Visit note: back-support suits for a warehouse rental start-up

The customer hires out aids for manual handling. They want a passive back-support exosuit for people who pick and stack boxes by hand. The wearer stoops and the suit takes up the effort. The wearer rises and it gives the effort back. Nobody on site will charge or plug in anything. They want the first units on workers this season and about 50 a year after that, and they expect to change details once those units come back.

What they need:
- 71 N m of help at the hips in an ordinary stoop, shared between the legs. A workshop should be able to set more or less help for heavier and lighter people.
- No push on a wearer who stands upright.
- Deep bends: trunk and thigh must be able to close by 105° from upright.
- Side steps: each leg free to move outward by 12°.
- Wearers from 1.55 to 1.95 m and 65 to 100 kg, with hips of 900 to 1,200 mm round.
- Mass 4.5 kg. People wear it all shift.
- With the wearer upright, nothing more than 140 mm behind the small of the back, because they turn round between racks.
- It hangs in a staff locker with 1.1 m of clear height.
- Up to 1,000 bends a shift, 220 shifts a year, for five years.
- The wearer gets out alone, by hand, from the front.
- No hard part may press on the body, including the buttocks.

It works indoors, in cardboard dust and sweat. Their own mechanic will service it with hand tools.

This is a premium product. They will pay for low mass and long life, but not for tooling that 50 a year can't carry.

The designer's answer:

**What a bend asks for**

The help is 71 N m in an ordinary stoop, which I take as about 60° between trunk and thigh. Each leg carries half, about 36 N m. A deep bend asks for more, because a spring keeps rising. I estimate 68 N m a leg at the deepest bend and 77 N m with the stiffest setting, and I size the structure for 77. The life is 1,000 × 220 × 5 = 1.1 million bends.

My first idea is a stiff frame with a steel torsion spring at each hip. Rising to 68 N m over 105°, each spring stores ½ × 68 × 1.83 = 62 J. At 1,000 MPa, round wire needs 8EU/σ² = 102,000 mm³, or 0.8 kg. That is 1.6 kg for two springs, before any back frame or thigh levers, and the hinges must line up with the hips.

Carbon leaf springs are spring and frame in one. I use bought pultruded strips, 1.8 × 11.1 × 609.6 mm, at 19 g each. Seventy of them weigh 1.33 kg.

The strips must lie loose on each other. A solid bar as thick as seven layers, bent to the same curve, sees seven times the strain. A leg strip at 36 N m has 36,000 / 14 / 6.0 mm³ = 430 MPa, so the solid bar would have 3,000 MPa against a design limit of 1,430. At the deepest bow a loose strip reaches about 810 MPa.

Each strip has a bending stiffness of about 0.72 N m². Two stacks of seven give a leg 10 N m², and 120 N at 305 mm below the hip slopes it by FL²/2EI = 32°. Six stacks give the back 30 N m², and 175 N at 0.4 m slopes it by 27°. Together that is the ordinary stoop. Five to eight layers set the help to the wearer's weight.

**Joining two legs to one back**

Strips running straight from shoulder to thigh would be simplest, but sideways a strip is (11.1 / 1.8)² = 38 times stiffer, and a side step would fight it. So the back stacks end in a hip block, and each leg hangs from a fore-and-aft pivot, with the two pivots 140 mm apart.

Pivots behind the back clamp would put the rearmost cover about 150 mm behind the wearer. I put the bearings in ears beside the clamp instead. Belt, padding and the block's spine take 52 mm and the rest 66.5, so the total is 118.5 mm.

All of a leg's moment bends its pin. Two deep-groove bearings with centres 9 mm apart would each see 77 / 0.009 = 8.6 kN. Angular contact bearings 7002 B, back to back, spread their load centres to 28.7 mm, which gives 2.7 kN. The pin is 42CrMo4, turned and ground, with a 15 mm journal: 232 MPa at 77 N m, and 274 at the root of its ground relief. A 12 mm pin would have 454. The pin's 18 mm head is pressed into the leg holder. Rubber bumpers above and below the holder centre the leg and push back with about 5 N m at 15°; metal would meet at 18°.

The hip block is milled from 7075-T6, since 50 a year pay for no die. Each leg's moment twists the floor of the outermost spring channel. At 6.5 mm thick that floor would shear with about 170 MPa, so a 7 mm spine on the belt side makes it 13.5 mm, and the shear falls to 45. The leg holders are milled from the same alloy.

Flat 6061 plates press the stacks into their channels and touch nothing but the strips, so they take seven or eight layers; offcuts pack a thinner stack up to seven. Where the strips bow out, the floor must not end in an edge. A leg stack bears there with about 1.9 kN over 10.4 mm. On a 2 mm radius that is over 500 MPa across the fibres; on a shallow lip of 40 mm radius it is about 115, before the screws' preload. The back channels get 30 mm radius lips.

**Letting things slide**

When a stack bows, its layers slip. The end of a leg spring slopes by about 75° at full bow, so the seventh layer draws back 10.8 × 1.31 = 14 mm. The foot caps cover 20.5 mm of strip and are bonded to the front layer only; the other layers slide in pockets.

A bent back is longer than a straight one. A harness fixed to the strips would drag on the shoulders, so it sits on a slider that runs 70 mm down and 185 mm up. Each thigh strap pulls on a smaller slider with 17 mm down and 51 up. Both run on PTFE, which needs no grease to hold dust. Webbing tethers stop the back slider at the top and the leg sliders at the bottom.

The harness bolts to two bars of 6 mm 7075, laser cut, with the upper arm rolled toward the shoulder. A quarter of 175 N at each tip gives 88 MPa at the inner end of the flute that lightens each arm. The bars are painted, because anodising would cost fatigue strength at their drilled holes.

**Against the body**

A hiking-pack belt and a frame-pack harness are bought; they come padded and adjustable. Each thigh pad has a rolled aluminium plate behind 20 mm of foam and spreads 120 N over roughly 114 × 152 mm, about 7 kPa. A 40 mm foam cushion lies between each leg's strips and the buttock. Covers and caps are sintered nylon, which needs no mould and can change after the first units. There are no cables; only webbing is routed.

**Building and servicing**

Bearings go into the block first, then the back stacks and their clamp, the stops, and the leg holders on their pins. Belt plate and belt follow, then leg strips, cushions, leg sliders and thigh pads. The back slider goes on from above before the top cap closes. With the buckle between belt and thigh pad open, and the belt's three bolts and the leg's tether bolt out, the pivot screw comes out through a hole in the belt plate, and the leg comes off to the rear. The leg holders hide the outer back clamp screws, so changing back strips means taking the legs off first. I accept that.

**Check against the brief**

- Help of 71 N m: right by calculation, to be tested on wearers.
- Nothing to charge or plug in: met.
- Setting the help: met in part. Five to eight layers fit, but each thickness needs its own liners and tail caps, and the front layers are bonded to their caps. Liners for five to eight layers must be kept in stock; the bonded layers can stay.
- No push upright: met, the strips are straight there.
- Closing by 105°: met, 60° in the back and 60° in the legs.
- Outward step of 12°: met for one leg at a time, 15°. With both legs out at once, their tail caps touch just short of 12° each. Inward, a leg needs the other out of its way. The leg strips' idle tails must be sawn off level with the holders, and their caps left out; then both legs reach 15°.
- Wearers: the belt takes hips of 806 to 1,321 mm, met. Fit over the range of heights and weights is to be tested.
- Mass 4.5 kg: missed. I estimate pelvis 1.17, back springs 0.84, back slider and harness 1.13 and two legs at 1.01 each, about 5.2 kg. Flutes, windows and blind holes have already gone in. Without the tails it is 28 × 19 × 211 / 610 = 184 g less: would the buyer take about 5.0 kg?
- 140 mm behind the back: met, 118.5 mm, and 120.5 with the thicker spine that the block needs.
- Locker of 1.1 m: missed. It is 989 mm from top cap to foot caps, but when it hangs by its harness the back slider runs up, and the frame bars' tips then stand about 1,100 mm above the foot caps' lower ends. It must hang by a loop on the top cap, which lets the slider drop and leaves 1,100 − 989 = 111 mm for the hook.
- Life of 1.1 million bends: to be tested. With eight layers at full bow and the load mostly on the shoulder tips, I estimate 1.5 million for the frame bars.
- Getting out: met, four buckles in front.
- No hard part on the body: belt, harness, thigh pads and cushions are padded, but the frame bars' tips have no padding and must stay off the body; to be tested over a shift. Each tip and its nut must get a foam sleeve.
- Dust and sweat: the bearings are sealed and most metal is coated, but the thigh plates are bare 5052; to be tested.
- Service with hand tools: met in part. Screws hold most of it, but pressed bearings and pins and bonded cap halves need a workshop. Spares must come with these already joined, for the mechanic to screw on; a spring with its cap half on goes through its slider before it is clamped.
- Cost: not costed; no part made for this suit needs a mould.

The weak spots are these. Nothing limits the bow except the wearer's posture. A strap from the back of the harness must run behind each hip to the thigh pad, since in front it would slacken, and go taut just past 105°. It must unhook when a leg comes off; its length and its pull on the wearer have to be tested. At 77 N m the bearings have only about 1.2 against their static rating, which must be confirmed when ordering. The corner of the outer back channel is estimated at 180 MPa where anodised 7075 endures about 190. The block's spine must become 2 mm thicker: the floor's shear then falls from 45 to about 35 MPa, and the corner's tension to about 180 × 35 / 45 = 140. That moves the belt off its plate by as much, so the top belt bolt must be 16 mm long instead of 14, with 2 mm more of washers. The pin's press fit leaves about 170 MPa of hoop tension in the leg holder's neck, and 7075-T6 under lasting tension can crack by stress corrosion in sweat, so the holders must be cut from plate in the T7351 temper, which resists it; that is to be tested. At full bow with the leg swung out, the leg strips pass a stop screw's head by about 0.4 mm, less the holder's tilt. A step of a hundredth of a millimetre between channel floor and lip would raise the pressure on the carbon sharply, so every lip is blended and inspected.

**An unchecked bow and bare tips**

The model that follows has none of these changes yet. Those to the bow, the block, the holders, the bars' tips, the strips' tails and the hanging loop hold up its release.

design.py (build123d, millimetres) builds the pieces and their assembly, and ends with product, the parts list, where each made piece names the folder of its shop programs. Part 1 of 3:

FILE: design.py
"""Passive back-support exoskeleton with carbon leaf springs. The wearer looks along +y; +x is the wearer's right."""

from collections import namedtuple
from functools import cache
from itertools import accumulate
from math import acos, asin, atan2, copysign, cos, degrees, dist, hypot, radians, sin, sqrt, tan

from build123d import *


# Heights count up from the pivot pins, depths count rearward from the front face of the hip block.
SIDES = (1, -1)
TAP_DRILL = {2: 1.6, 3: 2.5, 4: 3.3, 5: 4.2, 6: 5}
PITCH = {2: 0.4, 3: 0.5, 4: 0.7, 5: 0.8, 6: 1}
CLEAR = {2: 2.4, 2.5: 3.1, 3: 3.4, 4: 4.5, 5: 5.5}
SUNK_HEAD = 2.24  # ISO 10642: head over thread diameter
PRINT_PLAY = 0.3
WASHER_T, LARGE_WASHER_T, PENNY_T, PIN_WASHER_T = 0.8, 1, 1.2, 4
CLINCH = {4: (5.4, 7.9), 5: (6.4, 8.7)}  # self-clinching nuts: shank and body
CLINCH_SHANK, CLINCH_H = 0.9, 2

# Leaf springs. The layers of a stack lie flush: it is taped in a bundle, and butted against a length stop on the bench while it is clamped.
STRIP_T, STRIP_W, STRIP_L = 1.8, 11.1, 609.6
LAYERS, MOST_LAYERS = 7, 8  # five to eight, by the wearer's weight; offcuts pack a thinner stack up to seven in its clamp
FILM = 0.01  # the layers lie loose on each other
STACK, FULL_STACK = LAYERS * STRIP_T, MOST_LAYERS * STRIP_T
BACK_PITCH, LEG_PITCH = 16, 19
BACK_STACKS = [(k - 2.5) * BACK_PITCH for k in range(6)]
BACK_GAPS = [(k - 3) * BACK_PITCH for k in range(7)]
LEG_STACKS = [s * LEG_PITCH / 2 for s in SIDES]
CHANNEL = STRIP_W + 0.3
CHANNEL_R, STRIP_EDGE = 0.5, 0.35  # the corners of the back channels are round, and the strips' edges are dressed to clear them
# Each channel's floor falls away in a long, shallow lip, blended into it without a step. The bowing strips roll onto the lip, and stay clear of its outer edge
Lip = namedtuple("Lip", "radius length")
BACK_LIP, LEG_LIP = Lip(30, 3), Lip(40, 4)
LEG_TAIL, BACK_TAIL = 226, 13.5  # from the middle of a clamp to the strips' idle end
BACK_BEND, LEG_BEND = 120, -70  # each bow is taken as one hinge at this height
FLEXURE = 60  # a leg spring gives 36 N m at half of this bow, 68 N m at all of it, and 77 N m with eight layers

# Hip block
PIVOT_X = 70
BAR_H, BACK_FLOOR, BACK_RIB, FINGER_D = 36, 6.5, 13.5, 28
# A leg's moment twists the floor of the outer channel, so a spine on the belt side makes that floor 13.5 thick. It shears with 21 MPa at the rated
# load and 45 at most; the tension in the channel's round corner is 85 and 180 MPa, against the 190 that it endures
SPINE_L, SPINE_T, SPINE_R = 110, 7, 4
FINGER_END, PLATE_SLOT_L, PLATE_SLOT_H, PLATE_SLOT_R = 51, 104, 20, 3.5
FINGER_SIZE, FINGER_R = (BACK_PITCH - CHANNEL, (BAR_H - PLATE_SLOT_H) / 2), 0.8
FINGERS = [(x, s * (BAR_H + PLATE_SLOT_H) / 4) for x in BACK_GAPS[1:-1] for s in SIDES]
EAR_W, EAR_H, EAR_R, EAR_ROOT_R, EAR_FACE, EAR_PAD = 39, 69, 5, 4.5, 23, 27
HUB_R, NECK_R, NECK_ANGLE = 23, 6.5, 38
EAR_HOLE, EAR_HOLE_D, EAR_HOLE_X, EAR_HOLE_Y = 12, 14, 10.5, 26  # blind lightening holes on the belt side
EAR_HOLES = [(s * PIVOT_X + a * EAR_HOLE_X, b * EAR_HOLE_Y) for s in SIDES for a in SIDES for b in SIDES]
# Type 7002 B, back to back
BEARING_BORE, BEARING_D, BEARING_W, BEARING_CORNER, INNER_RING_D = 15, 32, 9, 0.3, 21.5
BEARING_PRESS = 0.02  # an N7 seat
BEARING_SEAT = EAR_FACE - 2 * BEARING_W
EAR_FLOOR = EAR_FACE - 0.3  # the narrowest pair of rings still stands proud of it, so that the keepers bear on them
SHOULDER_D, LEAD_IN = 28, 0.4
KEEPER_R = 19  # two screws with washers keep each pair of outer rings in
KEEPERS = [(s * (PIVOT_X + k * KEEPER_R * cos(radians(45))), -k * KEEPER_R * sin(radians(45))) for s in SIDES for k in SIDES]
KEEPER_TAP = 8.5
BACK_SCREWS = [(x, s * 5) for x in BACK_GAPS for s in SIDES]
BACK_SCREW_TAP = 12.5  # blind, so that the spine's face stays whole
HIP_COVER_SCREWS = [(x, s * 14) for x in (-48.5, 0, 48.5) for s in SIDES]
HIP_COVER_TAP = 9
BELT_BOLTS = [(s * 50, -12) for s in SIDES]
BELT_PLATE_SCREWS = [(s * PIVOT_X, EAR_HOLE_Y) for s in SIDES]
BELT_TAP, BELT_PLATE_TAP = 11, 6  # the belt bolts go 2 deeper as the cloth settles
TOP_BOLT = 40  # it also holds the back tether; drawn down on the cloth, it passes its nut and ends short of the bowing strips
TETHER_BOLT_D, TETHER_TAP = 14, 10  # under each ear, clear of the bowing strips

# Clamp plates, stop tabs, bumpers. The plates bear on the strips alone: their screws take 0.6 N m (M3) and 1 N m (M4).
CLAMP_T, CLAMP_H, CLAMP_R, BACK_CLAMP_L, LEG_CLAMP_L = 5, 19.4, 4, 103, 47
TAB_H, TAB_T, TAB_PITCH, TAB_BORE, TAB_BORE_D, TAB_TAP = 11, 8.5, 10, 7.5, 4.2, 9  # the heads of the outer screws stay clear of the bowing leg strips
TAB_Y = (EAR_H - TAB_H) / 2
TAB_INNER, TAB_OUTER = [[s * k * TAB_PITCH for s in SIDES] for k in (0.5, 1.5)]
# 80 Shore A. The holder squeezes the crown by 0.4; the flanks fall away, so that a full swing squeezes no part by more than 27 %
BUMPER_L, BUMPER_T, BUMPER_H, BUMPER_CROWN, BUMPER_END_H, BUMPER_Z = 35, 8, 9.4, 12, 5, 2
# Each tab has a cradle with a pocket for its bumper. Its front lip hooks under the ear's pad and locates the tab
CRADLE_FRONT, CRADLE_REAR, CRADLE_SHELF, POCKET_D, POCKET_R, POCKET_PLAY = -1.5, 11.2, 1.5, 2, 1, 0.4
ABDUCTION = 15  # here the bumpers give about 5 N m; at 18 the holder would meet the ends of the cradles

# Leg holder and pin
HOLDER_W, HOLDER_H, HOLDER_R = 49, 29, 1
HUB_GAP, CONE_D, CONE_START, CONE_H = 0.5, 27, 5.5, 7  # the neck takes the pin's head
HOLDER_BODY, HOLDER_FLOOR, HOLDER_RIB, HOLDER_TIP = CONE_START + CONE_H, 17.5, 24.5, 34.5
LEG_FLOOR = EAR_FACE + HOLDER_FLOOR
LEG_SCREWS = [(k * LEG_PITCH, s * 6) for k in (-1, 0, 1) for s in SIDES]
LEG_COVER_SCREWS = [(a * 20, b * 12.25) for a in SIDES for b in SIDES]
LEG_COVER_TAP = 4.5
# The pin is ground to h5. Its head is pressed to the floor of an H6 seat, with retaining compound: 55 MPa of pressure and 170 of hoop tension.
# At 77 N m the loosest fit, 0.03, still presses with over 20 MPa all round
PIN_HEAD_D, PIN_HEAD_L, PIN_PRESS, PIN_CHAMFER = 18, 16, 0.05, 0.5
# The journal ends short, so that the front screw (9 N m, 8 kN) clamps the inner rings against the pin's own shoulder and pulls on no fit.
PIN_SHORT, SHOULDER_EDGE, PIN_WASHER_D = 0.9, 0.2, 18
# The journal runs into the shoulder through a wide, ground relief: its radius, its depth, and its middle from the shoulder. A fillet ends it within the bearing's corner
RELIEF_R, RELIEF_D, RELIEF_AT, PIN_FILLET = 2.5, 0.4, 1.5, 0.4
JOURNAL_L = 2 * BEARING_W - PIN_SHORT
PIN_L = JOURNAL_L + PIN_HEAD_L
PIN_FRONT_TAP, PIN_REAR_TAP = 11, 9
PIN_SCREW_BORE, PIN_SCREW_SEAT = 5.8, 20.5

# Blue covers
HIP_COVER_L, HIP_COVER_D, HIP_COVER_SKIRT, LEG_COVER_D, LEG_COVER_SKIRT, COVER_WALL = 103.6, 32, 21.5, 66.5, 39, 2

# Belt plate. It covers the bores in both ears, and bridges over the spine to the top bolt.
SHEET = 3
BELT_PLATE_L, BELT_PLATE_LOW, BELT_PLATE_TOP, LOBE_W, SPINE_PLAY = 178, -19, 32, 24, 0.5  # outline
PIN_ACCESS_D = 19  # each pin's screw and washer come out through the plate

# End caps. At a bowing end, the front half is bonded to the front layer of each stack with epoxy, and the screws draw the rear half down on it.
# The other layers slide in their pockets. At full bow the end of a leg spring slopes by 75 degrees and that of the back spring by 70: an eighth layer
# draws back 16.5 and 15.4, and stays in up to 93 and 84 degrees. The end room lets eight layers bow 13 degrees backward
CAP_FRONT, CAP_REAR, CAP_SPLIT, CAP_PLAY, CAP_R = 4.5, 19, 2 * STRIP_T, 0.4, 2
MOUTH_FLARE, MOUTH_L = 1.2, 2  # behind and beside a sliding stack the mouth flares, and leads a layer back in
INSERT_D, INSERT_L = 3.5, 4
CAP_BORE, CAP_BORE_D = 5.3, 2.5
Cap = namedtuple("Cap", "width skirt room end pocket flare gap screw_y stacks screws head_in_front")
BACK_CAP = Cap(107, 18.5, 3, 1.5, FULL_STACK + CAP_PLAY, MOUTH_FLARE, 0, -4.5, BACK_STACKS, BACK_GAPS, True)
TAIL_CAP = Cap(45, 7, 0.5, 7.5, STACK, 0, 0.6, -2, LEG_STACKS, (-18, 0, 18), False)  # a tail doesn't bow: its cap is printed to the wearer's stack, and clamps all of it
FOOT_CAP = BACK_CAP._replace(width=TAIL_CAP.width, skirt=20.5, stacks=LEG_STACKS, screws=TAIL_CAP.screws)
HIP = STRIP_L - LEG_TAIL + FOOT_CAP.room + FOOT_CAP.end  # the pivot pins above the lowest point

# Sliders
LINER_T, LEAST_BACK, FRONT_PLAY, REAR_PLAY, SIDE_PLAY, FLARE = 1, 2.5, 0.3, 0.7, 0.3, 1
WALL_SETBACK, LINER_PLAY = 3.4, 0.2
OPENING = LINER_T + FRONT_PLAY + STACK + REAR_PLAY  # the liners are milled to the wearer's stack; their housings take the thickest
LINER_BACK = LEAST_BACK + FULL_STACK - STACK
GUIDE_IN = OPENING + LINER_BACK
GUIDE_D = GUIDE_IN + 5
BACK_SLIDER_Z, BACK_PLATE_W, BACK_PLATE_H = 271, 164, 123
BACK_WINDOW = (102, 72)
BACK_PLATE_D = BACK_FLOOR - FRONT_PLAY - LINER_T  # its rear face
BRACKET_L, BRACKET_H, BRACKET_Y, BRACKET_R, BRACKET_TAP = 119, 20, 48.5, 2, 10  # under the cover
BRACKET_SCREWS = [(a * 54, b * 5) for a in SIDES for b in SIDES]
BACK_LINER_L, LIP = 96, 1.5
BACK_OPENING = 5 * BACK_PITCH + STRIP_W + 2 * SIDE_PLAY
FRAME_OUTER, FRAME_INNER = [[(x, s * y) for s in SIDES] for x, y in ((72, 49), (63.5, 27))]
SCALLOP_D, LUG_T, COVER_SIDE = 10, 3, 6
LEG_SLIDER_Z, LEG_PLATE_W, LEG_PLATE_H = -305, 88, 48
LEG_WEAR_T = 3  # it keeps the strips 1.5 clear of the tether that wraps the plate
LEG_OPENING, LEG_GUIDE_IN, LEG_GUIDE_D = [depth + LEG_WEAR_T - LINER_T for depth in (OPENING, GUIDE_IN, GUIDE_D)]
LEG_PLATE_D = LEG_FLOOR - FRONT_PLAY - LEG_WEAR_T
STRAP_BAR, STRAP_SLOT, TETHER_BAR, TETHER_SLOT = 5, (5.5, 40), 4, (27, 4)
GUIDE_W, GUIDE_H, GUIDE_R, GUIDE_EDGE, LEG_LINER_W = 51, 24, 4, 3, 35
GUIDE_SCREWS = [(a * 21.5, b * 6) for a in SIDES for b in SIDES]
LINER_SCREWS = [(0, s * 6) for s in SIDES]
LINER_HOLE, LINER_HOLE_D = 2.3, 8  # the tips of these screws keep the liner in its guide

# X-frame
ARM_X, ARM_W, ARM_KNEE, ARM_END, ARM_R = 73, 26, 53, 11, 6
# A bar widens inward where it is drilled, and lies between the back plate and the feet of the brackets. At the edge of a hole the stress is 90 MPa at
# the rated load and 240 at the full bow of eight layers. The bars are painted, since anodising would lower the 255 that they endure there
ARM_T, ROOT_X, ROOT_R, ROOT_FILLET, KNEE_R = 6, 48.5, 3, 6, 30
FLUTE_W, FLUTE_D, FLUTE_L, FLUTE_END, FLUTE_R = 19, 4, 110, 11, 1  # toward its tip each arm is hollowed on the wearer's side
UPPER_SPLAY, LOWER_SPLAY, LOWER_L = 19.5, 15.5, 205
LEDGE_X, LEDGE_H, LEDGE_R = 74, 6, 3  # a square ledge on each lower arm lands on a rubber buffer on the ear, before the arm can wedge there
BUFFER_X, BUFFER_D, BUFFER_TOP, BUFFER_H = 79.5, 10, 8.4, 3

# Webbing and cloth. A step is a straight run and then a fold; its radius is that of the middle of the strap. Every strap is a straight length.
Step = namedtuple("Step", "run angle radius skew", defaults=(0, 0, 0))
Strap = namedtuple("Strap", "width thick fore back holes", defaults=((), ()))
UPPER_ARM = Strap(ARM_W, ARM_T, (Step(14, -9, 60), Step(46, -25, 80), Step(122), Step(ARM_END)))
WEB_T, CLOTH_T, SEAM = 1.5, 1, 0.05
PLY = WEB_T + SEAM
WEB, THIGH_WEB, CHEST_WEB, BELT_WEB = 25, 38, 20, 38
EYE_R, TIGHT_R = 3.75, 1.5 * WEB_T
LAP, FREE_TAIL = 1.5, 100  # a loaded end is sewn over 1.5 widths; a tail is left to pull on
BUSH_D, BUSH_L, DOUBLED = 8, 3, 14  # a bolted end is doubled, bar-tacked on both sides of its hot-punched hole, and turns on a steel bush
TUCK = 10
# Side-release buckles by webbing width: width, height, length, socket length, slot, bar, wall, mouth
BUCKLES = {20: (26, 7.5, 42, 27, 3.2, 2.8, 1.3, 5), 25: (31, 8, 49, 31, 3.5, 3.2, 1.4, 6), 38: (43.5, 8.5, 63, 41, 4, 4, 1.5, 7.5)}
LOCK_PITCH, LOCK_BAR, LOCK_RAIL, LOCK_H = 12, 4, 3, 7
LOCK_R = (LOCK_BAR + WEB_T) / 2
BACKWARD = Rot(0, 0, 180)
RING_WIRE, RING_PITCH, GLIDE_PITCH = 3, 16, 8
RING_R = (RING_WIRE + WEB_T) / 2
# A strap comes in under a ladder lock's end bar, wraps the middle bar, and goes out between the end bar and itself.
LACE_IN, LACE_OUT = [degrees(asin(rise / LOCK_PITCH)) for rise in (PLY, 2 * LOCK_R)]
LACE_AT = Rot(0, LACE_IN, 0) * Pos(LOCK_PITCH + 3, 0, -LOCK_R) * BACKWARD
LACE = (Step(LOCK_PITCH + 3, 180 + LACE_OUT - LACE_IN, LOCK_R), Step(LOCK_PITCH * cos(radians(LACE_OUT)), LACE_IN - LACE_OUT, LOCK_R), Step(2))

# Seat cushions
CUSHION_W, CUSHION_H, CUSHION_Z, CUSHION_R, CUSHION_EDGE = 116, 132, -164, 13, 11
CUSHION_FOAM, STIFFENER_T, STIFFENER_D, CUSHION_HEM = 40, 1.5, 25, 15
PANEL_H, PANEL_FLAP, GATHER_T, PLEATS = 114, 16, 0.5, 11
GATHER_H = CUSHION_H - PANEL_H
LOOP_Z = (-151, -193)

# Travel of the sliders: the back slider runs from its buffers to where its tether is taut, a leg slider from where its tether is taut to its cushion.
# Upright, a leg slider hangs 17 above its foot cap; at full bow it comes 13 lower.
BACK_TRAVEL = (-70, 185)
LEG_TRAVEL = (-17, CUSHION_Z - CUSHION_H / 2 - LEG_SLIDER_Z - LEG_PLATE_H / 2)
TETHER_TAB_L, TAB_LEAN, TETHER_BOW = 22, 6, 9  # the tab leans forward, so that its lock enters the cushion's pocket

# Thigh pads. They stand level, and their cloth lies without creases
PAD_X, PAD_Y, PAD_Z, PAD_H, PAD_ARC, PAD_START = 104, 135, -200, 114, 290, -24
PAD_IN, PAD_FOAM, PAD_CORNER, PAD_EDGE = 76, 20, 6, 5
PAD_PLATE_T = 1.5
VENTS, VENT_L, VENT_H, VENT_PITCH, VENT_Z = 5, 50, 26, 59, 35  # a row of windows on each side of the strap
PAD_OUT = PAD_IN + PAD_FOAM + PAD_PLATE_T + 3 * CLOTH_T
PAD_SPAN = degrees(PAD_ARC / (PAD_IN + CLOTH_T + PAD_FOAM / 2))
THIGH_BUCKLE_AT = 121
LEVEL_AT_SLIDER, LEVEL_AT_PAD = 25, 6
HANGER_AT, HANGER_Z, APEX_Z, RING_Z = 0.846, 13, -52, -138
Suspender = namedtuple("Suspender", "way facing radius short adjuster")
INNER_V, OUTER_V = Suspender(1, 141, 5, 22, 30), Suspender(-1, -2, 10, 11, 30)

# Hip belt, sold for hiking packs; its three bolt holes are hot-punched to a template. Its outer face in plan, its edges in side view (y, z)
BELT_FLAT, BELT_ARCS = 62, ((122, 90), (100, 62), (250, 22))
WRAP_T, BELT_FOAM, WRAP_END = 4, 16, 80
BELT_TOP = ((0, 52), (70, 57), (135, 61), (200, 54), (250, 36))
BELT_BOTTOM = ((0, -66), (70, -66), (135, -61), (200, -55), (250, -50))
BELT_SEAMS, SEAM_W, SEAM_D = ((34, 20), (64, 12), (205, 0)), 1.2, 0.6  # y at the belt's middle, and lean
BELT_DARTS = (((36, -1), (50, 0), (63, -1)), ((87, 47), (99, 30), (115, 17)), ((66, 51), (76, 51), (86, 48)), ((88, 49), (97, 54), (108, 56)))  # arcs through y, z
WINDOW_Y, WINDOW_X, WINDOW_H, WINDOW_Z = 88, 90, 36, -2
BELT_BUCKLE = (0, 250, -8)
VEE_WEB, VEE_RISE = 33, 18
SIDE_BAR_AT, SIDE_BAR_L, SIDE_BAR_W = 0.79, 32, 5
BUCKLE_WINDOW = ((7, 11), (-9, 2.5), (-9, -2.5), (7, -11))
BELT_TAIL = ((47, 257.5, 9, 0, 1, 0, 26), (33, 258, 16, 0, 1, 0.1, 24), (16, 256, 21, 0, 1, 0.2, 16), (0.8, 255, 22, 0, 1, 0.2, 11))
LUMBAR_T, LUMBAR_H, LUMBAR_START, LUMBAR_ARC, LUMBAR_Z, LUMBAR_HOLE = 25, 112, 24, 30, 3, 18
SLEEVE_FROM, SLEEVE_ARC, SLEEVE_H, SLEEVE_Z = 9, 32, 119, -6.5

# Shoulder harness, sold for frame packs with an eye in each of its four ends: x, y, z along the middle, the way that the outer face looks, width
YOKE_T, SHOULDER_T = 18, 16
YOKE = ((0, 7, 187, 0, -1, 0, 180), (0, 7, 197, 0, -1, 0, 198), (0, 7, 225, 0, -1, 0, 208), (0, 7, 275, 0, -1, 0, 214),
        (0, 7, 325, 0, -1, 0, 216), (0, 10, 362, 0, -1, 0, 216), (0, 17, 395, 0, -1, 0, 214), (0, 33, 425, 0, -1, 0, 200),
        (0, 46, 450, 0, -1, 0, 140), (0, 57, 474, 0, -1, 0, 70))
SHOULDER = ((64, 47, 450, 0, -0.9, 0.45, 78), (98, 78, 485, 0.2, -0.6, 0.75, 86), (124, 117, 501, 0.4, -0.15, 0.9, 89),
            (135, 162, 494, 0.4, 0.4, 0.8, 84), (132, 202, 461, 0.35, 0.75, 0.55, 76), (122, 226, 412, 0.35, 0.9, 0.25, 70),
            (121, 233, 355, 0.4, 0.9, 0, 70), (128, 227, 295, 0.55, 0.8, -0.15, 66), (138, 211, 240, 0.7, 0.7, -0.3, 60),
            (144, 193, 205, 0.75, 0.55, -0.4, 42))
LIFTER_BEND, LIFTER_R, LIFTER_L = 55, 6, 10
YOKE_SEAMS = (((-90, 410), (0, 427), (90, 410)), ((-82, 378), (0, 322), (82, 378)), *[((s * 62, 240), (s * 79, 219), (s * 92, 202)) for s in SIDES])  # arcs through x, z
LOWER_LOCK_AT = ((149, 174, 178), (0.02, -0.7, -0.71), (0.95, 0.25, -0.2))
STRAP_RISE, WHISTLE_W, WHISTLE_L = 40, 9, 9
RAIL_ACROSS, RAIL_D, CHEST_AT, CHEST_BUCKLE_X, CHEST_R, CHEST_TAIL = -17, 4, 5.6, 38, 3, 88
WELT, WELT_INSET = 1.4, 8
PAD_SEAMS = ((0.1, 0), (0.22, 0), (4.05, 0.005), (7.75, -0.004), (7.88, -0.004))  # across a shoulder pad: where along it, and their slant
SEAM_LOOP_AT, SEAM_LOOP_L, SEAM_LOOP_W = 0.16, 20, 8
DRAIN_AT, DRAIN_D = (8.2, 10), 4


# ---------------------------------------------------------------- places

def at(x, height, depth, front=False):
    """A place on the frame; its z looks rearward, or forward for what comes from the front."""
    return Pos(x, -depth, HIP + height) * Rot(90, 0, 0) * Rot(0, 180 * front, 0)


def facing(origin, along, face):
    """A place with its x along a strap and its z out of the strap's face."""
    along, face = Vector(along).normalized(), Vector(face)
    return Plane(origin, along, face - along * face.dot(along)).location


def worn(place, side=1):
    """A place on the wearer's right, or its twin on the left."""
    plane = Plane(place)
    origin, along, face = [Vector(side * v.X, v.Y, v.Z) for v in (plane.origin, plane.x_dir, plane.z_dir)]
    return Pos(0, 0, HIP) * facing(origin, along, face)


def polar(radius, angle):
    return Vector(radius * cos(radians(angle)), radius * sin(radians(angle)))


def drill_depth(size, tap):
    return tap + 3 * PITCH[size]


def tapped(size, depth, face, points):
    """Blind threads from a face, each with the rest of its tap drill below."""
    with Locations(face), Locations(*points):
        Cylinder(size / 2, 2 * depth, mode=Mode.SUBTRACT)
        Cylinder(TAP_DRILL[size] / 2, 2 * drill_depth(size, depth), mode=Mode.SUBTRACT)


def block(length, width, low, high, radius=0):
    """A rectangle sketched at one height and extruded to another, to add to a piece or cut from it."""
    with BuildPart() as slab:
        with BuildSketch(Plane.XY.offset(low)) as plan:
            Rectangle(length, width)
            if radius:
                fillet(plan.vertices(), radius)
        extrude(amount=high - low)
    return slab.part


# ---------------------------------------------------------------- straps: runs and folds

def folded(step, share=1):
    """Where a fold takes the strap; a skewed fold also carries it along its own axis."""
    axis, turn = polar(1, 90 - step.skew), step.angle * share
    centre = Vector(0, 0, step.radius if step.angle > 0 else -step.radius)
    drift = axis * (step.radius * abs(radians(turn)) * tan(radians(step.skew)))
    return Pos(centre + drift) * Location((0, 0, 0), tuple(axis), -turn) * Pos(-centre)


def walk(steps):
    """The place at the end of these steps."""
    place = Location()
    for step in steps:
        place = place * Pos(step.run, 0) * folded(step)
    return place


def strap_solids(width, thick, steps):
    def section(place, skew):
        return place * Face.make_rect(width / cos(radians(skew)), thick, Plane((0, 0, 0), polar(1, 90 - skew), polar(1, -skew)))

    place = Location()
    last = section(place, 0)
    for step in steps:
        place = place * Pos(step.run, 0)
        start = section(place, step.skew)
        yield Solid.make_loft([last.outer_wire(), start.outer_wire()], ruled=True)
        if step.skew:
            yield Solid.make_loft([section(place * folded(step, k / 6), step.skew).outer_wire() for k in range(7)])
        elif step.angle:
            way = 1 if step.angle > 0 else -1
            yield Solid.revolve(start, abs(step.angle), Axis((0, 0, way * step.radius), (0, -way, 0)).located(place))
        place = place * folded(step)
        last = section(place, step.skew)


def strap(spec):
    """A strap laid from its origin along +x (fore) and -x (back); a hole is (steps to it, across, diameter, +1 fore or -1 back)."""
    solids = list(strap_solids(spec.width, spec.thick, spec.fore))
    solids += [solid.mirror(Plane.YZ) for solid in strap_solids(spec.width, spec.thick, spec.back)]
    with BuildPart() as web:
        add(solids)
        for steps, across, size, way in spec.holes:
            hole = walk(steps) * Solid.make_cylinder(size / 2, spec.thick + 0.04, Plane((0, across, -spec.thick / 2 - 0.02)))
            add(hole if way > 0 else hole.mirror(Plane.YZ), mode=Mode.SUBTRACT)
    return web.part


def eye(run, way, radius=EYE_R, lean=20, tail=9):
    """Runs to a bar, wraps it, and comes back to be sewn down."""
    a = radians(lean)
    back = (radius * (1 + cos(a)) - EYE_R * (1 - cos(a)) - PLY) / sin(a)
    return Step(run, way * (180 + lean), radius), Step(back, -way * lean, EYE_R), Step(tail)


def jog(run, rise, lean, radius=EYE_R):
    """Runs on, then steps over to a parallel plane."""
    a, way = radians(lean), 1 if rise > 0 else -1
    return Step(run, way * lean, radius), Step((abs(rise) - 2 * radius * (1 - cos(a))) / sin(a), -way * lean, radius)


def laid_length(steps):
    return sum(step.run + step.radius * abs(radians(step.angle)) / cos(radians(step.skew)) for step in steps)


def on_to(steps, x):
    """The run that is left from the end of these steps to x."""
    return x - walk(steps).position.X


def doubled(way):
    """From a bolt hole to the end of the strap, and back to the same hole in the second ply."""
    fold = eye(DOUBLED, way, TIGHT_R, 35)[:2]
    return (*fold, Step(-on_to(fold, 0)))


def tuck(run, turn, way):
    return Step(run, way * 180, TIGHT_R, -turn / 4), Step(TUCK, -way * 180, TIGHT_R, turn / 4)


def glided(run, loop, way, clear):
    """Runs to a bar and turns round it. So far before the bar it is woven through a tri-glide, over the middle bar; it comes back to that
    bar, wraps it, and is sewn down inside the loop."""
    a = asin((2 * RING_R + PLY) / GLIDE_PITCH)
    lean, ramp = way * degrees(a), GLIDE_PITCH * cos(a)
    up = (3 * RING_R - RING_R * cos(a) - TIGHT_R * (1 - cos(a))) / sin(a)
    down = up + (2 * RING_R * cos(a) - PLY) / sin(a)
    woven = Step(run - loop - GLIDE_PITCH, lean, RING_R), Step(ramp, -2 * lean, RING_R + PLY), Step(ramp, lean, RING_R), Step(loop - GLIDE_PITCH, -way * 180, RING_R)
    back = Step(loop - up * cos(a) + (RING_R - TIGHT_R) * sin(a), -lean, TIGHT_R), Step(up, -way * 180, RING_R), Step(down, lean, TIGHT_R)
    return (*woven, *back, Step(on_to(woven + back, run - clear)))


def solve(miss, low, high):
    """Where between low and high the miss comes to nothing."""
    for _ in range(40):
        middle = (low + high) / 2
        low, high = (middle, high) if (miss(middle) > 0) == (miss(low) > 0) else (low, middle)
    return middle


# ---------------------------------------------------------------- padded and free-lying bands

def blend(rows, t):
    """The row at t on a smooth curve through the rows."""
    def slope(k):
        before, after = max(k - 1, 0), min(k + 1, len(rows) - 1)
        way = dist(rows[before][:3], rows[k][:3]) + dist(rows[k][:3], rows[after][:3])
        return [(q - p) / way for p, q in zip(rows[before], rows[after])]

    k = max(min(int(t), len(rows) - 2), 0)
    f, chord = t - k, dist(rows[k][:3], rows[k + 1][:3])
    return [p + f * f * (3 - 2 * f) * (q - p) + chord * f * (1 - f) * ((1 - f) * m - f * n) for p, q, m, n in zip(rows[k], rows[k + 1], slope(k), slope(k + 1))]


def band_place(rows, t):
    here = blend(rows, t)
    return facing(here[:3], Vector(blend(rows, t + 0.01)[:3]) - Vector(blend(rows, t - 0.01)[:3]), here[3:6])


def band(rows, thick, edge=0, steps=2):
    """A loft through rows of x, y, z, face direction and width."""
    wires = []
    for k in range(steps * (len(rows) - 1) + 1):
        wire = Wire.make_rect(blend(rows, k / steps)[6], thick, Plane.YZ)
        wires.append(band_place(rows, k / steps) * (wire.fillet_2d(edge, wire.vertices()) if edge else wire))
    return Solid.make_loft(wires)


def row(place, x=0, y=0, z=0, width=WEB):
    plane = Plane(place)
    return (*plane.from_local_coords((x, y, z)), *plane.z_dir, width)


def drape(start, rows, end, width):
    """Webbing that lies free from one place, through rows, to another."""
    rows = [list(r) for r in (row(start, width=width), *rows, row(end, width=width))]
    for before, here in zip(rows, rows[1:]):
        if Vector(before[3:6]).dot(Vector(here[3:6])) < 0:
            here[3:6] = [-n for n in here[3:6]]
    ways = [0, *accumulate(dist(a[:3], b[:3]) for a, b in zip(rows, rows[1:]))]
    path = Edge.make_spline([Vector(r[:3]) for r in rows], [Plane(start).x_dir, Plane(end).x_dir], parameters=ways, scale=False)
    wires = []
    for k in range(3 * len(rows) - 2):
        here = blend(rows, k / 3)
        u = path.param_at_point(path.closest_points(Vertex(*here[:3]))[0]) if k % (3 * len(rows) - 3) else min(k, 1)
        wires.append(facing(path @ u, path % u, here[3:6]) * Wire.make_rect(here[6], WEB_T, Plane.YZ))
    return Solid.make_loft(wires)


def laced(place, *legs, width=WEB, hole=None):
    """A length of webbing; a leg is a tuple of steps, or a list of rows that ends in the place where the next leg starts."""
    solids = []
    for leg in legs:
        if isinstance(leg, tuple):
            solids += [place * solid for solid in strap_solids(width, WEB_T, leg)]
            place = place * walk(leg)
        else:
            solids.append(drape(place, leg[:-1], leg[-1], width))
            place = leg[-1]
    with BuildPart() as web:
        add(solids)
        if hole:
            with Locations(hole):
                Cylinder(BUSH_D / 2, 5 * WEB_T, mode=Mode.SUBTRACT)
    return web.part


def together(*parts):
    return Compound([solid for part in parts for solid in part.solids()])


def other_side(part, plane=Plane.YZ):
    return mirror(part, about=plane)


# ---------------------------------------------------------------- springs and hip assembly

def spring_pack(stacks):
    """Seven loose layers a stack."""
    with BuildPart() as strip:
        Box(STRIP_W, STRIP_L, STRIP_T - FILM, align=(Align.CENTER, Align.MIN, Align.MIN))
        chamfer(strip.edges().filter_by(Axis.Y), STRIP_EDGE)
    return Compound([Pos(x, 0, k * STRIP_T + FILM / 2) * strip.part.solid() for x in stacks for k in range(LAYERS)])


def make_back_springs():
    return spring_pack(BACK_STACKS)


def make_leg_springs():
    return spring_pack(LEG_STACKS)


def exit_relief(lip):
    """What a lip takes from a channel: its section, turned about the lip's centre. The origin is on the floor at the mouth, and z leads out."""
    with BuildPart() as cut:
        with BuildSketch(Plane.XY.offset(-lip.length)):
            RectangleRounded(CHANNEL, STRIP_T, CHANNEL_R, align=(Align.CENTER, Align.MIN))
        revolve(axis=Axis((0, -lip.radius, -lip.length), (1, 0, 0)), revolution_arc=2 * degrees(asin(lip.length / lip.radius)))
    return cut.part


BACK_EXITS = [facing((x, BAR_H / 2, BACK_FLOOR), (-1, 0, 0), (0, 1, 0)) for x in BACK_STACKS]
LEG_EXITS = [facing((x, -HOLDER_H / 2, HOLDER_FLOOR), (1, 0, 0), (0, -1, 0)) for x in LEG_STACKS]


def channel_mouths(part, stacks):
    """The edges of the finger tips between which the strips go in."""
    return [e for e in part.edges().filter_by(Axis.Y).group_by(Axis.Z)[-1] if any(abs(abs(e.center().X - x) - CHANNEL / 2) < 0.01 for x in stacks)]


def hip_outline():
    inner, outer = PIVOT_X - EAR_W / 2, PIVOT_X + EAR_W / 2
    neck, touch = [Vector(PIVOT_X, 0) + polar(r, NECK_ANGLE) for r in (HUB_R + NECK_R, HUB_R)]
    lip = (outer, neck.Y + sqrt(NECK_R ** 2 - (neck.X - outer) ** 2))
    with BuildSketch() as outline:
        with BuildLine():
            FilletPolyline((0, BAR_H / 2), (inner, BAR_H / 2), (inner, TAB_Y - 2), radius=EAR_ROOT_R)
            FilletPolyline((inner, TAB_Y - 2), (inner, EAR_H / 2), (outer, EAR_H / 2), lip, radius=EAR_R)
            RadiusArc(lip, touch, -NECK_R)
            RadiusArc(touch, (PIVOT_X + HUB_R, 0), HUB_R)
            mirror(about=Plane.XZ)
            mirror(about=Plane.YZ)
        make_face()
        fillet([v for v in outline.vertices() if abs(abs(v.Y) - lip[1]) < 0.01], 3)
    return outline.sketch


TAB_HOLES = [(a * PIVOT_X + x, b * TAB_Y) for a in SIDES for b in SIDES for x in TAB_INNER + TAB_OUTER]
PIVOTS = [(s * PIVOT_X, 0) for s in SIDES]


def make_hip_block():
    outline, relief = hip_outline(), exit_relief(BACK_LIP)
    with BuildPart() as hip:
        extrude(outline, amount=EAR_PAD, dir=(0, 0, 1))
        with BuildSketch(Plane.XY.offset(EAR_FLOOR)):  # the recess between the tab pads
            Rectangle(4 * PIVOT_X, EAR_H - 2 * TAB_H)
        extrude(amount=EAR_PAD - EAR_FLOOR, mode=Mode.SUBTRACT)
        with BuildSketch(Plane.XY.offset(EAR_FLOOR)):  # the two rows of fingers
            Rectangle(2 * FINGER_END, BAR_H)
            Rectangle(2 * FINGER_END, PLATE_SLOT_H, mode=Mode.SUBTRACT)
        extrude(amount=FINGER_D - EAR_FLOOR)
        with BuildSketch(Plane.XY.offset(BACK_RIB)):  # the slot of the clamp plate
            RectangleRounded(PLATE_SLOT_L, PLATE_SLOT_H, PLATE_SLOT_R)
        extrude(amount=FINGER_D, mode=Mode.SUBTRACT)
        with BuildSketch(Plane.XZ), Locations(*[(x, BACK_FLOOR) for x in BACK_STACKS]):  # the spring channels
            RectangleRounded(CHANNEL, FINGER_D, CHANNEL_R, align=(Align.CENTER, Align.MIN))
        extrude(amount=BAR_H / 2, both=True, mode=Mode.SUBTRACT)
        with BuildSketch():  # the spine
            RectangleRounded(SPINE_L, BAR_H, SPINE_R)
        extrude(amount=-SPINE_T)
        chamfer(channel_mouths(hip, BACK_STACKS), LEAD_IN)
        with BuildSketch(Plane.XY.offset(BACK_RIB)), Locations(*FINGERS):  # the rounded edges of the free fingers
            Rectangle(*FINGER_SIZE)
            RectangleRounded(*FINGER_SIZE, FINGER_R, mode=Mode.SUBTRACT)
        extrude(amount=FINGER_D, mode=Mode.SUBTRACT)
        with Locations(*BACK_EXITS):
            add(relief, mode=Mode.SUBTRACT)
        with Locations(Plane.XY.offset(EAR_FLOOR)), Locations(*PIVOTS):
            CounterBoreHole(SHOULDER_D / 2, (BEARING_D - BEARING_PRESS) / 2, EAR_FLOOR - BEARING_SEAT)
            CounterSinkHole(SHOULDER_D / 2, BEARING_D / 2 + LEAD_IN, counter_sink_angle=90)
        with Locations(*EAR_HOLES):
            Cylinder(EAR_HOLE / 2, 2 * EAR_HOLE_D, mode=Mode.SUBTRACT)
        tapped(3, BACK_SCREW_TAP, Plane.XY.offset(BACK_RIB), BACK_SCREWS)
        tapped(4, TAB_TAP, Plane.XY.offset(EAR_PAD), TAB_HOLES)
        tapped(4, KEEPER_TAP, Plane.XY.offset(EAR_FLOOR), KEEPERS)
        tapped(2, HIP_COVER_TAP, Plane.XY.offset(FINGER_D), HIP_COVER_SCREWS)
        tapped(5, BELT_TAP, Plane.XY.offset(-SPINE_T), BELT_BOLTS)
        tapped(3, BELT_PLATE_TAP, Plane.XY, BELT_PLATE_SCREWS)
        tapped(5, TETHER_TAP, Plane.XZ.offset(EAR_H / 2), [(x, TETHER_BOLT_D) for x, _ in PIVOTS])
    return hip.part


def clamp_plate(length, screws, size):
    with BuildPart() as plate:
        with BuildSketch():
            RectangleRounded(length, CLAMP_H, CLAMP_R)
        extrude(amount=CLAMP_T)
        with Locations(*screws):
            Hole(CLEAR[size] / 2)
    return plate.part


def make_back_clamp_plate():
    return clamp_plate(BACK_CLAMP_L, BACK_SCREWS, 3)


def make_leg_clamp_plate():
    return clamp_plate(LEG_CLAMP_L, LEG_SCREWS, 4)


def tab_outline():
    with BuildSketch() as outline:
        with Locations((0, -POCKET_D / 2)):
            Rectangle(EAR_W, TAB_H + POCKET_D)
        fillet(outline.vertices().group_by(Axis.Y)[-1], EAR_R)
    return outline.sketch


POCKET = Plane((0, -TAB_H / 2 - POCKET_D, BUMPER_Z + BUMPER_T / 2), (1, 0, 0), (0, -1, 0))
POCKET_SIZE = (BUMPER_L + POCKET_PLAY, BUMPER_T + POCKET_PLAY)


def make_stop_tab():
    outline = tab_outline()
    with BuildPart() as tab:
        extrude(Plane.XY.offset(CRADLE_FRONT) * outline, amount=CRADLE_REAR - CRADLE_FRONT)
        add(block(EAR_W, TAB_H, CRADLE_FRONT, 0), mode=Mode.SUBTRACT)
        with Locations((0, CRADLE_SHELF)):
            add(block(EAR_W, TAB_H, TAB_T, CRADLE_REAR), mode=Mode.SUBTRACT)
        with BuildSketch(POCKET):
            RectangleRounded(*POCKET_SIZE, POCKET_R)
        extrude(amount=-POCKET_D, mode=Mode.SUBTRACT)
        with Locations(*[(x, 0, TAB_T) for x in TAB_INNER]):
            CounterBoreHole(CLEAR[4] / 2, TAB_BORE / 2, TAB_BORE_D)
        with Locations(*[(x, 0) for x in TAB_OUTER]):
            Hole(CLEAR[4] / 2)
    return tab.part


def make_bumper():
    half = [(BUMPER_L / 2, 0), (BUMPER_L / 2, -BUMPER_END_H), (BUMPER_CROWN / 2, -BUMPER_H)]
    with BuildPart() as bumper:
        with BuildSketch():
            Polygon(*[(-x, y) for x, y in half], *half[::-1], align=None)
        extrude(amount=BUMPER_T)
    return bumper.part

def make_leg_holder():
    relief = exit_relief(LEG_LIP)
    with BuildPart() as holder:
        with BuildSketch(Plane.XZ):
            Polygon((0, HUB_GAP), (CONE_D / 2, HUB_GAP), (CONE_D / 2, CONE_START), (CONE_D / 2 + CONE_H, HOLDER_BODY), (0, HOLDER_BODY), align=None)
        revolve(axis=Axis.Z)
        with BuildSketch():
            Rectangle(HOLDER_W, HOLDER_H)
        extrude(amount=HOLDER_BODY, mode=Mode.INTERSECT)
        with BuildSketch(Plane.XY.offset(HOLDER_BODY)):
            RectangleRounded(HOLDER_W, HOLDER_H, HOLDER_R)
        extrude(amount=HOLDER_TIP - HOLDER_BODY)
        with BuildSketch(Plane.XY.offset(HOLDER_RIB)):  # the slot of the clamp plate
            Rectangle(HOLDER_W, PLATE_SLOT_H)
        extrude(amount=HOLDER_TIP, mode=Mode.SUBTRACT)
        with BuildSketch(Plane.XY.offset(HOLDER_FLOOR)), GridLocations(LEG_PITCH, 0, len(LEG_STACKS), 1):
            Rectangle(CHANNEL, HOLDER_H)
        extrude(amount=HOLDER_TIP, mode=Mode.SUBTRACT)
        chamfer(channel_mouths(holder, LEG_STACKS), LEAD_IN)
        with Locations(*LEG_EXITS):
            add(relief, mode=Mode.SUBTRACT)
        with Locations(-Plane.XY.offset(HUB_GAP)):
            CounterSinkHole((PIN_HEAD_D - PIN_PRESS) / 2, PIN_HEAD_D / 2 + LEAD_IN, PIN_HEAD_L - HUB_GAP, 90)
        with Locations((0, 0, HOLDER_RIB)):
            CounterBoreHole(CLEAR[3] / 2, PIN_SCREW_BORE / 2, HOLDER_RIB - PIN_SCREW_SEAT)
        with Locations(*[(x, y, HOLDER_RIB) for x, y in LEG_SCREWS]):
            Hole(4 / 2)
        tapped(2, LEG_COVER_TAP, Plane.XY.offset(HOLDER_TIP), LEG_COVER_SCREWS)
    return holder.part


RELIEF_CENTRE = Vector(BEARING_BORE / 2 - RELIEF_D + RELIEF_R, JOURNAL_L - RELIEF_AT)
RELIEF_FROM, RELIEF_TO = 180 + degrees(acos(1 - RELIEF_D / RELIEF_R)), 180 - degrees(asin((RELIEF_AT - PIN_FILLET) / (RELIEF_R - PIN_FILLET)))
RELIEF_START, RELIEF_END = [RELIEF_CENTRE + polar(RELIEF_R, angle) for angle in (RELIEF_FROM, RELIEF_TO)]
FILLET_CENTRE = RELIEF_END - polar(PIN_FILLET, RELIEF_TO)


def make_pivot_pin():
    with BuildPart() as pin:
        with BuildSketch(Plane.XZ) as half:
            with BuildLine():
                Polyline((FILLET_CENTRE.X, JOURNAL_L), (PIN_HEAD_D / 2, JOURNAL_L), (PIN_HEAD_D / 2, PIN_L), (0, PIN_L), (0, 0), (BEARING_BORE / 2, 0), RELIEF_START)
                RadiusArc(RELIEF_START, RELIEF_END, RELIEF_R)
                RadiusArc(RELIEF_END, (FILLET_CENTRE.X, JOURNAL_L), PIN_FILLET)
            make_face()
            front, *_, rim, rear = [corners.sort_by(Axis.X)[-1] for corners in half.vertices().group_by(Axis.Y)]
            chamfer([front, rear], PIN_CHAMFER)
            chamfer(rim, SHOULDER_EDGE)
        revolve(axis=Axis.Z)
        tapped(6, PIN_FRONT_TAP, Plane.XY, [(0, 0)])
        tapped(3, PIN_REAR_TAP, Plane.XY.offset(PIN_L), [(0, 0)])
    return pin.part


def belt_plate_outline():
    with BuildSketch() as outline:
        with Locations((0, BELT_PLATE_LOW)):
            RectangleRounded(BELT_PLATE_L, BELT_PLATE_TOP - BELT_PLATE_LOW, 8, align=(Align.CENTER, Align.MIN))
        with Locations((0, TOP_BOLT / 2)):
            Rectangle(LOBE_W, TOP_BOLT)
        with Locations((0, TOP_BOLT)):
            Circle(LOBE_W / 2)
        fillet([v for v in outline.vertices() if abs(v.X) < LOBE_W and abs(v.Y - BELT_PLATE_TOP) < 0.01], 6)
        with Locations((0, BAR_H / 2 + SPINE_PLAY)):
            RectangleRounded(SPINE_L + 2 * SPINE_PLAY, 2 * BAR_H, SPINE_R + SPINE_PLAY, align=(Align.CENTER, Align.MAX), mode=Mode.SUBTRACT)
        fillet([v for v in outline.vertices().group_by(Axis.Y)[0] if abs(v.X) < PIVOT_X], SPINE_R)
    return outline.sketch


def make_belt_plate():
    outline = belt_plate_outline()
    with BuildPart() as plate:
        extrude(outline, amount=SHEET)
        with Locations(*[(x, y, SHEET) for x, y in BELT_PLATE_SCREWS]):
            CounterSinkHole(CLEAR[3] / 2, SUNK_HEAD * 3 / 2, counter_sink_angle=90)
        with Locations((0, TOP_BOLT)):
            Hole(CLINCH[5][0] / 2)
        with Locations(*PIVOTS):
            Hole(PIN_ACCESS_D / 2)
    return plate.part


def make_hip_cover():
    inside = BAR_H + 2 * PRINT_PLAY
    with BuildPart() as cover:
        add(block(HIP_COVER_L, inside + 2 * COVER_WALL, FINGER_D, HIP_COVER_D))
        add(block(BACK_OPENING - 2, inside + 2 * COVER_WALL, HIP_COVER_SKIRT, FINGER_D))
        fillet(cover.edges().filter_by(Axis.X).group_by(Axis.Z)[-1], COVER_WALL)
        add(block(HIP_COVER_L, inside, HIP_COVER_SKIRT, FINGER_D), mode=Mode.SUBTRACT)
        add(block(HIP_COVER_L, PLATE_SLOT_H, FINGER_D, HIP_COVER_D - COVER_WALL), mode=Mode.SUBTRACT)
        with Locations(*[(x, y, HIP_COVER_D) for x, y in HIP_COVER_SCREWS]):
            CounterSinkHole(CLEAR[2] / 2, SUNK_HEAD, counter_sink_angle=90)
    return cover.part


def make_leg_cover():
    width, height, tip = HOLDER_W + 2 * PRINT_PLAY, HOLDER_H + 2 * PRINT_PLAY, EAR_FACE + HOLDER_TIP
    with BuildPart() as cover:
        add(block(width + 2 * COVER_WALL, height + 2 * COVER_WALL, LEG_COVER_SKIRT, LEG_COVER_D, 3))
        fillet(cover.edges().group_by(Axis.Z)[-1], COVER_WALL)
        add(block(width, height, LEG_COVER_SKIRT, tip, 1), mode=Mode.SUBTRACT)
        for size in ((width, PLATE_SLOT_H), (LEG_PITCH + CHANNEL, height)):
            add(block(*size, tip, LEG_COVER_D - COVER_WALL), mode=Mode.SUBTRACT)
        add(block(LEG_PITCH + CHANNEL + 1, 2 * height, LEG_COVER_SKIRT, LEG_FLOOR + FULL_STACK + 2 * PRINT_PLAY), mode=Mode.SUBTRACT)
        with Locations(*[(x, y, LEG_COVER_D) for x, y in LEG_COVER_SCREWS]):
            CounterSinkHole(CLEAR[2] / 2, SUNK_HEAD, counter_sink_angle=90)
    return cover.part


def cap_half(cap, front):
    top, width = cap.room + cap.end, STRIP_W + 2 * CAP_PLAY
    faces = [Plane.XY.offset(-CAP_FRONT), Plane.XY.offset(CAP_REAR)][::1 if cap.head_in_front else -1]
    with BuildPart() as half:
        with Locations((0, (top - cap.skirt) / 2)):
            add(block(cap.width, top + cap.skirt, -CAP_FRONT, CAP_REAR))
        fillet(half.edges(), CAP_R)
        with Locations(*[(x, cap.room - cap.skirt) for x in cap.stacks]):
            add(block(width, 2 * cap.skirt, 0, cap.pocket), mode=Mode.SUBTRACT)
        if cap.flare:
            for x in cap.stacks:
                for inside, flare in ((0, cap.flare), (MOUTH_L, 0)):
                    with BuildSketch(Plane.XZ.offset(cap.skirt - inside)), Locations((x, 0)):
                        Rectangle(width + 2 * flare, cap.pocket + flare, align=(Align.CENTER, Align.MIN))
                loft(mode=Mode.SUBTRACT)
        with Locations((0, cap.screw_y)):  # the screws pass through a gap in the walls between the pockets
            add(block(2 * cap.screws[-1] + CLEAR[2.5], CLEAR[2.5], 0, cap.pocket), mode=Mode.SUBTRACT)
        for face, size, depth in ((faces[0], CAP_BORE, CAP_BORE_D), (faces[1], INSERT_D, INSERT_L)):
            with Locations(face), Locations(*[(x, cap.screw_y) for x in cap.screws]):
                Cylinder(size / 2, 2 * depth, mode=Mode.SUBTRACT)
                Cylinder(CLEAR[2.5] / 2, 4 * CAP_FRONT, mode=Mode.SUBTRACT)
        split(bisect_by=Plane.XY.offset(CAP_SPLIT if front else CAP_SPLIT + cap.gap), keep=Keep.BOTTOM if front else Keep.TOP)
    return half.part


def make_back_cap_front():
    return cap_half(BACK_CAP, True)


def make_back_cap_rear():
    return cap_half(BACK_CAP, False)


def make_tail_cap_front():
    return cap_half(TAIL_CAP, True)


def make_tail_cap_rear():
    return cap_half(TAIL_CAP, False)


def make_foot_cap_front():
    return cap_half(FOOT_CAP, True)


def make_foot_cap_rear():
    return cap_half(FOOT_CAP, False)


# ---------------------------------------------------------------- sliders

BACK_PLATE_SUNK = [(x, y + s * BRACKET_Y) for x, y in BRACKET_SCREWS for s in SIDES]
BACK_PLATE_NUTS = [(s * x, y) for x, y in FRAME_OUTER + FRAME_INNER for s in SIDES]


def back_plate_outline():
    with BuildSketch() as outline:
        RectangleRounded(BACK_PLATE_W, BACK_PLATE_H, 10)
        RectangleRounded(*BACK_WINDOW, 10, mode=Mode.SUBTRACT)
    return outline.sketch


def make_back_plate():
    outline = back_plate_outline()
    with BuildPart() as plate:
        extrude(outline, amount=SHEET)
        with Locations(*[(x, y, SHEET) for x, y in BACK_PLATE_SUNK]):
            CounterSinkHole(CLEAR[3] / 2, SUNK_HEAD * 3 / 2, counter_sink_angle=90)
        with Locations(*BACK_PLATE_NUTS):
            Hole(CLINCH[4][0] / 2)
    return plate.part


def make_guide_bracket():
    with BuildPart() as bracket:
        with BuildSketch(Plane.XY.offset(ARM_T)):
            RectangleRounded(BRACKET_L, BRACKET_H, BRACKET_R)
        extrude(amount=GUIDE_D - ARM_T)
        with BuildSketch():
            Rectangle(BACK_LINER_L + LINER_PLAY, BRACKET_H)
        extrude(amount=GUIDE_IN, mode=Mode.SUBTRACT)
        tapped(3, BRACKET_TAP, Plane.XY.offset(ARM_T), BRACKET_SCREWS)
    return bracket.part


def liner(length, height, opening, width, stacks, lip=0):
    """A PTFE block whose channels flare at both ends, so that the bowed strips don't jam."""
    with BuildPart() as piece:
        add(block(length, height, opening, opening + LINER_BACK + lip))
        chamfer(piece.edges().filter_by(Axis.X).group_by(Axis.Z)[0], FLARE)
        add(block(length, height - 2 * WALL_SETBACK, 0, opening))
        with Locations(*[(x, 0) for x in stacks]):
            add(block(width, height, 0, opening), mode=Mode.SUBTRACT)
    return piece.part


def wear_strip(length, height, thick, width, stacks):
    """PTFE sheet, hooked round the walls of its liner."""
    with BuildPart() as piece:
        with BuildSketch():
            RectangleRounded(length, height, 1)
            Rectangle(length, height - 2 * WALL_SETBACK + 2 * SIDE_PLAY, mode=Mode.SUBTRACT)
            with Locations(*[(x, 0) for x in stacks]):
                Rectangle(width - 2 * SIDE_PLAY, height)
        extrude(amount=thick)
    return piece.part


def make_back_liner():
    blank = liner(BACK_LINER_L, BRACKET_H + 2 * LIP, OPENING, BACK_OPENING, [0], LIP)
    with BuildPart() as piece:
        add(blank)
        add(block(BACK_LINER_L, BRACKET_H + LINER_PLAY, OPENING + LINER_BACK, GUIDE_D), mode=Mode.SUBTRACT)  # the lips hook over the bracket
    return piece.part


def make_back_wear_strip():
    return wear_strip(BACK_LINER_L, BRACKET_H + 2 * LIP, LINER_T, BACK_OPENING, [0])


def make_slider_cover():
    side_h = 2 * BRACKET_Y - BRACKET_H - 2 * LIP - 2 * PRINT_PLAY
    lugs = [(s * x, y) for x, y in FRAME_INNER for s in SIDES]
    with BuildPart() as cover:
        add(block(BRACKET_L, BACK_PLATE_H, GUIDE_IN + LIP + PRINT_PLAY, GUIDE_D + PRINT_PLAY + COVER_WALL, 3))
        fillet(cover.edges().group_by(Axis.Z)[-1], COVER_WALL)
        add(block(BRACKET_L, 2 * BRACKET_Y + BRACKET_H + 2 * PRINT_PLAY, 0, GUIDE_D + PRINT_PLAY), mode=Mode.SUBTRACT)
        with Locations(*[(s * (BRACKET_L - COVER_SIDE) / 2, 0) for s in SIDES]):
            add(block(COVER_SIDE, side_h, ARM_T, GUIDE_D + PRINT_PLAY))
        with BuildSketch(Plane.XY.offset(ARM_T + LUG_T)), Locations(*lugs):
            SlotCenterToCenter(3, SCALLOP_D)
        extrude(amount=GUIDE_IN - ARM_T - LUG_T, mode=Mode.SUBTRACT)
        with BuildSketch(Plane.XY.offset(ARM_T)):
            with Locations(*lugs):
                Circle(SCALLOP_D / 2 - 0.5)
            with Locations(*[(x - copysign(COVER_SIDE / 2, x), y) for x, y in lugs]):
                Rectangle(COVER_SIDE, SCALLOP_D - 1)
        extrude(amount=LUG_T)
        with Locations(*[(x, y, ARM_T) for x, y in lugs]):
            Cylinder(CLEAR[4] / 2, 2 * LUG_T, mode=Mode.SUBTRACT)
    return cover.part


UPPER_WAY, LOWER_WAY = polar(1, 90 - UPPER_SPLAY), polar(1, LOWER_SPLAY - 90)
UPPER_KNEE, LOWER_KNEE = Vector(ARM_X, ARM_KNEE), Vector(ARM_X, -ARM_KNEE)
LOWER_TIP = LOWER_KNEE + LOWER_WAY * LOWER_L
LEDGE_Y = EAR_H / 2 + BUFFER_H - BACK_TRAVEL[0] - BACK_SLIDER_Z
ARM_ROOT = facing(UPPER_KNEE + Vector(0, 0, ARM_T / 2), UPPER_WAY, (0, 0, 1))
UPPER_TIP = ARM_ROOT * walk(UPPER_ARM.fore[:-1])
ROOT_HOLES = {4: FRAME_OUTER + FRAME_INNER, 3: [(x, y) for x, y in BACK_PLATE_SUNK if x > 0]}
# The middle of each flute on the arm's front face, with z out of that face
FLUTES = [tip * Pos(-FLUTE_END - FLUTE_L / 2, 0, -ARM_T / 2) * Rot(180, 0, 0) for tip in (facing(LOWER_TIP + Vector(0, 0, ARM_T / 2), LOWER_WAY, (0, 0, 1)), UPPER_TIP)]


def frame_bar_outline(upper):
    """The bar in the flat, with so much of its upper arm."""
    ends = []
    for knee, way, length, splay in ((UPPER_KNEE, UPPER_WAY, upper, UPPER_SPLAY), (LOWER_KNEE, LOWER_WAY, LOWER_L + ARM_END, -LOWER_SPLAY)):
        mitre, out = Vector(ARM_W / 2, -ARM_W / 2 * tan(radians(splay / 2))), polar(ARM_W / 2, -splay)
        ends.append([knee + mitre, knee + way * length + out, knee + way * length - out, knee - mitre])
    with BuildSketch() as outline:
        Polygon(*ends[0], *ends[1][::-1], align=None)
        fillet(outline.vertices().sort_by(Axis.Y)[:2], ARM_R)
        fillet([v for v in outline.vertices() if v.X > ARM_X and abs(v.Y) < ARM_KNEE], KNEE_R)
        Polygon((LEDGE_X, LEDGE_Y), (LEDGE_X + ARM_W, LEDGE_Y), (LEDGE_X + ARM_W, LEDGE_Y + LEDGE_H + ARM_W), (LEDGE_X, LEDGE_Y + LEDGE_H), align=None)
        fillet([v for v in outline.vertices() if LEDGE_Y - 0.01 < v.Y < LEDGE_Y + ARM_W], LEDGE_R)
        with Locations((ROOT_X, 0)):
            RectangleRounded(ARM_X - ROOT_X, BACK_PLATE_H, ROOT_R, align=(Align.MIN, Align.CENTER))
        fillet([v for v in outline.vertices() if v.X > ARM_X - ARM_W / 2 and abs(abs(v.Y) - BACK_PLATE_H / 2) < 0.01], ROOT_FILLET)
        for size, points in ROOT_HOLES.items():
            with Locations(*points):
                Circle(CLEAR[size] / 2, mode=Mode.SUBTRACT)
    return outline.sketch


def flute():
    with BuildPart() as hollow:
        with BuildSketch():
            SlotOverall(FLUTE_L, FLUTE_W)
        extrude(amount=-FLUTE_D)
        fillet(hollow.edges().group_by(Axis.Z)[0], FLUTE_R)
    return hollow.part


def make_frame_bar_right():
    flat, arm, hollow = frame_bar_outline(UPPER_ARM.fore[0].run), list(strap_solids(*UPPER_ARM[:3]))[1:-1], flute()
    with BuildPart() as bar:
        extrude(flat, amount=ARM_T, dir=(0, 0, 1))
        add([ARM_ROOT * solid for solid in arm])
        with BuildSketch(Plane(UPPER_TIP)) as end:
            Rectangle(ARM_END, ARM_W, align=(Align.MIN, Align.CENTER))
            fillet(end.vertices().group_by(Axis.X)[-1], ARM_R)
        extrude(amount=ARM_T / 2, both=True)
        with Locations(UPPER_TIP, Pos(LOWER_TIP)):
            Cylinder(CLEAR[5] / 2, 3 * ARM_T, mode=Mode.SUBTRACT)
        with Locations(*FLUTES):
            add(hollow, mode=Mode.SUBTRACT)
    return bar.part


def make_frame_bar_left():
    return other_side(make_frame_bar_right())


def leg_plate_outline():
    with BuildSketch() as outline:
        RectangleRounded(LEG_PLATE_W, LEG_PLATE_H, 2)
        with Locations(*[(s * (LEG_PLATE_W / 2 - STRAP_BAR - STRAP_SLOT[0] / 2), 0) for s in SIDES]):
            RectangleRounded(*STRAP_SLOT, 2, mode=Mode.SUBTRACT)
        with Locations((0, LEG_PLATE_H / 2 - TETHER_BAR - TETHER_SLOT[1] / 2)):
            RectangleRounded(*TETHER_SLOT, 1.5, mode=Mode.SUBTRACT)
    return outline.sketch


def make_leg_slider_plate():
    outline = leg_plate_outline()
    with BuildPart() as plate:
        extrude(outline, amount=SHEET)
        with Locations(*[(x, y, SHEET) for x, y in GUIDE_SCREWS]):
            CounterSinkHole(CLEAR[3] / 2, SUNK_HEAD * 3 / 2, counter_sink_angle=90)
    return plate.part


def make_leg_guide():
    with BuildPart() as guide:
        with BuildSketch():
            RectangleRounded(GUIDE_W, GUIDE_H, GUIDE_R)
        extrude(amount=LEG_GUIDE_D)
        fillet(guide.edges().group_by(Axis.Z)[-1], GUIDE_EDGE)
        with BuildSketch():
            Rectangle(LEG_LINER_W + LINER_PLAY, GUIDE_H)
        extrude(amount=LEG_GUIDE_IN, mode=Mode.SUBTRACT)
        with Locations(*[(x, y, LEG_GUIDE_D) for x, y in LINER_SCREWS]):
            CounterSinkHole(2 / 2, SUNK_HEAD, counter_sink_angle=90)
        tapped(3, BRACKET_TAP, Plane.XY, GUIDE_SCREWS)
    return guide.part


def make_leg_liner():
    blank = liner(LEG_LINER_W, GUIDE_H, LEG_OPENING, STRIP_W + 2 * SIDE_PLAY, LEG_STACKS)
    with BuildPart() as piece:
        add(blank)
        with Locations(*[(x, y, LEG_GUIDE_IN) for x, y in LINER_SCREWS]):
            Hole(LINER_HOLE / 2, LINER_HOLE_D)
    return piece.part


def make_leg_wear_strip():
    return wear_strip(LEG_LINER_W, GUIDE_H, LEG_WEAR_T, STRIP_W + 2 * SIDE_PLAY, LEG_STACKS)


# ---------------------------------------------------------------- tethers

LEG_TETHER_AT = facing((PIVOT_X, -TETHER_BOLT_D, -(EAR_H + WEB_T) / 2), (0, -1, 0), (0, 0, 1))
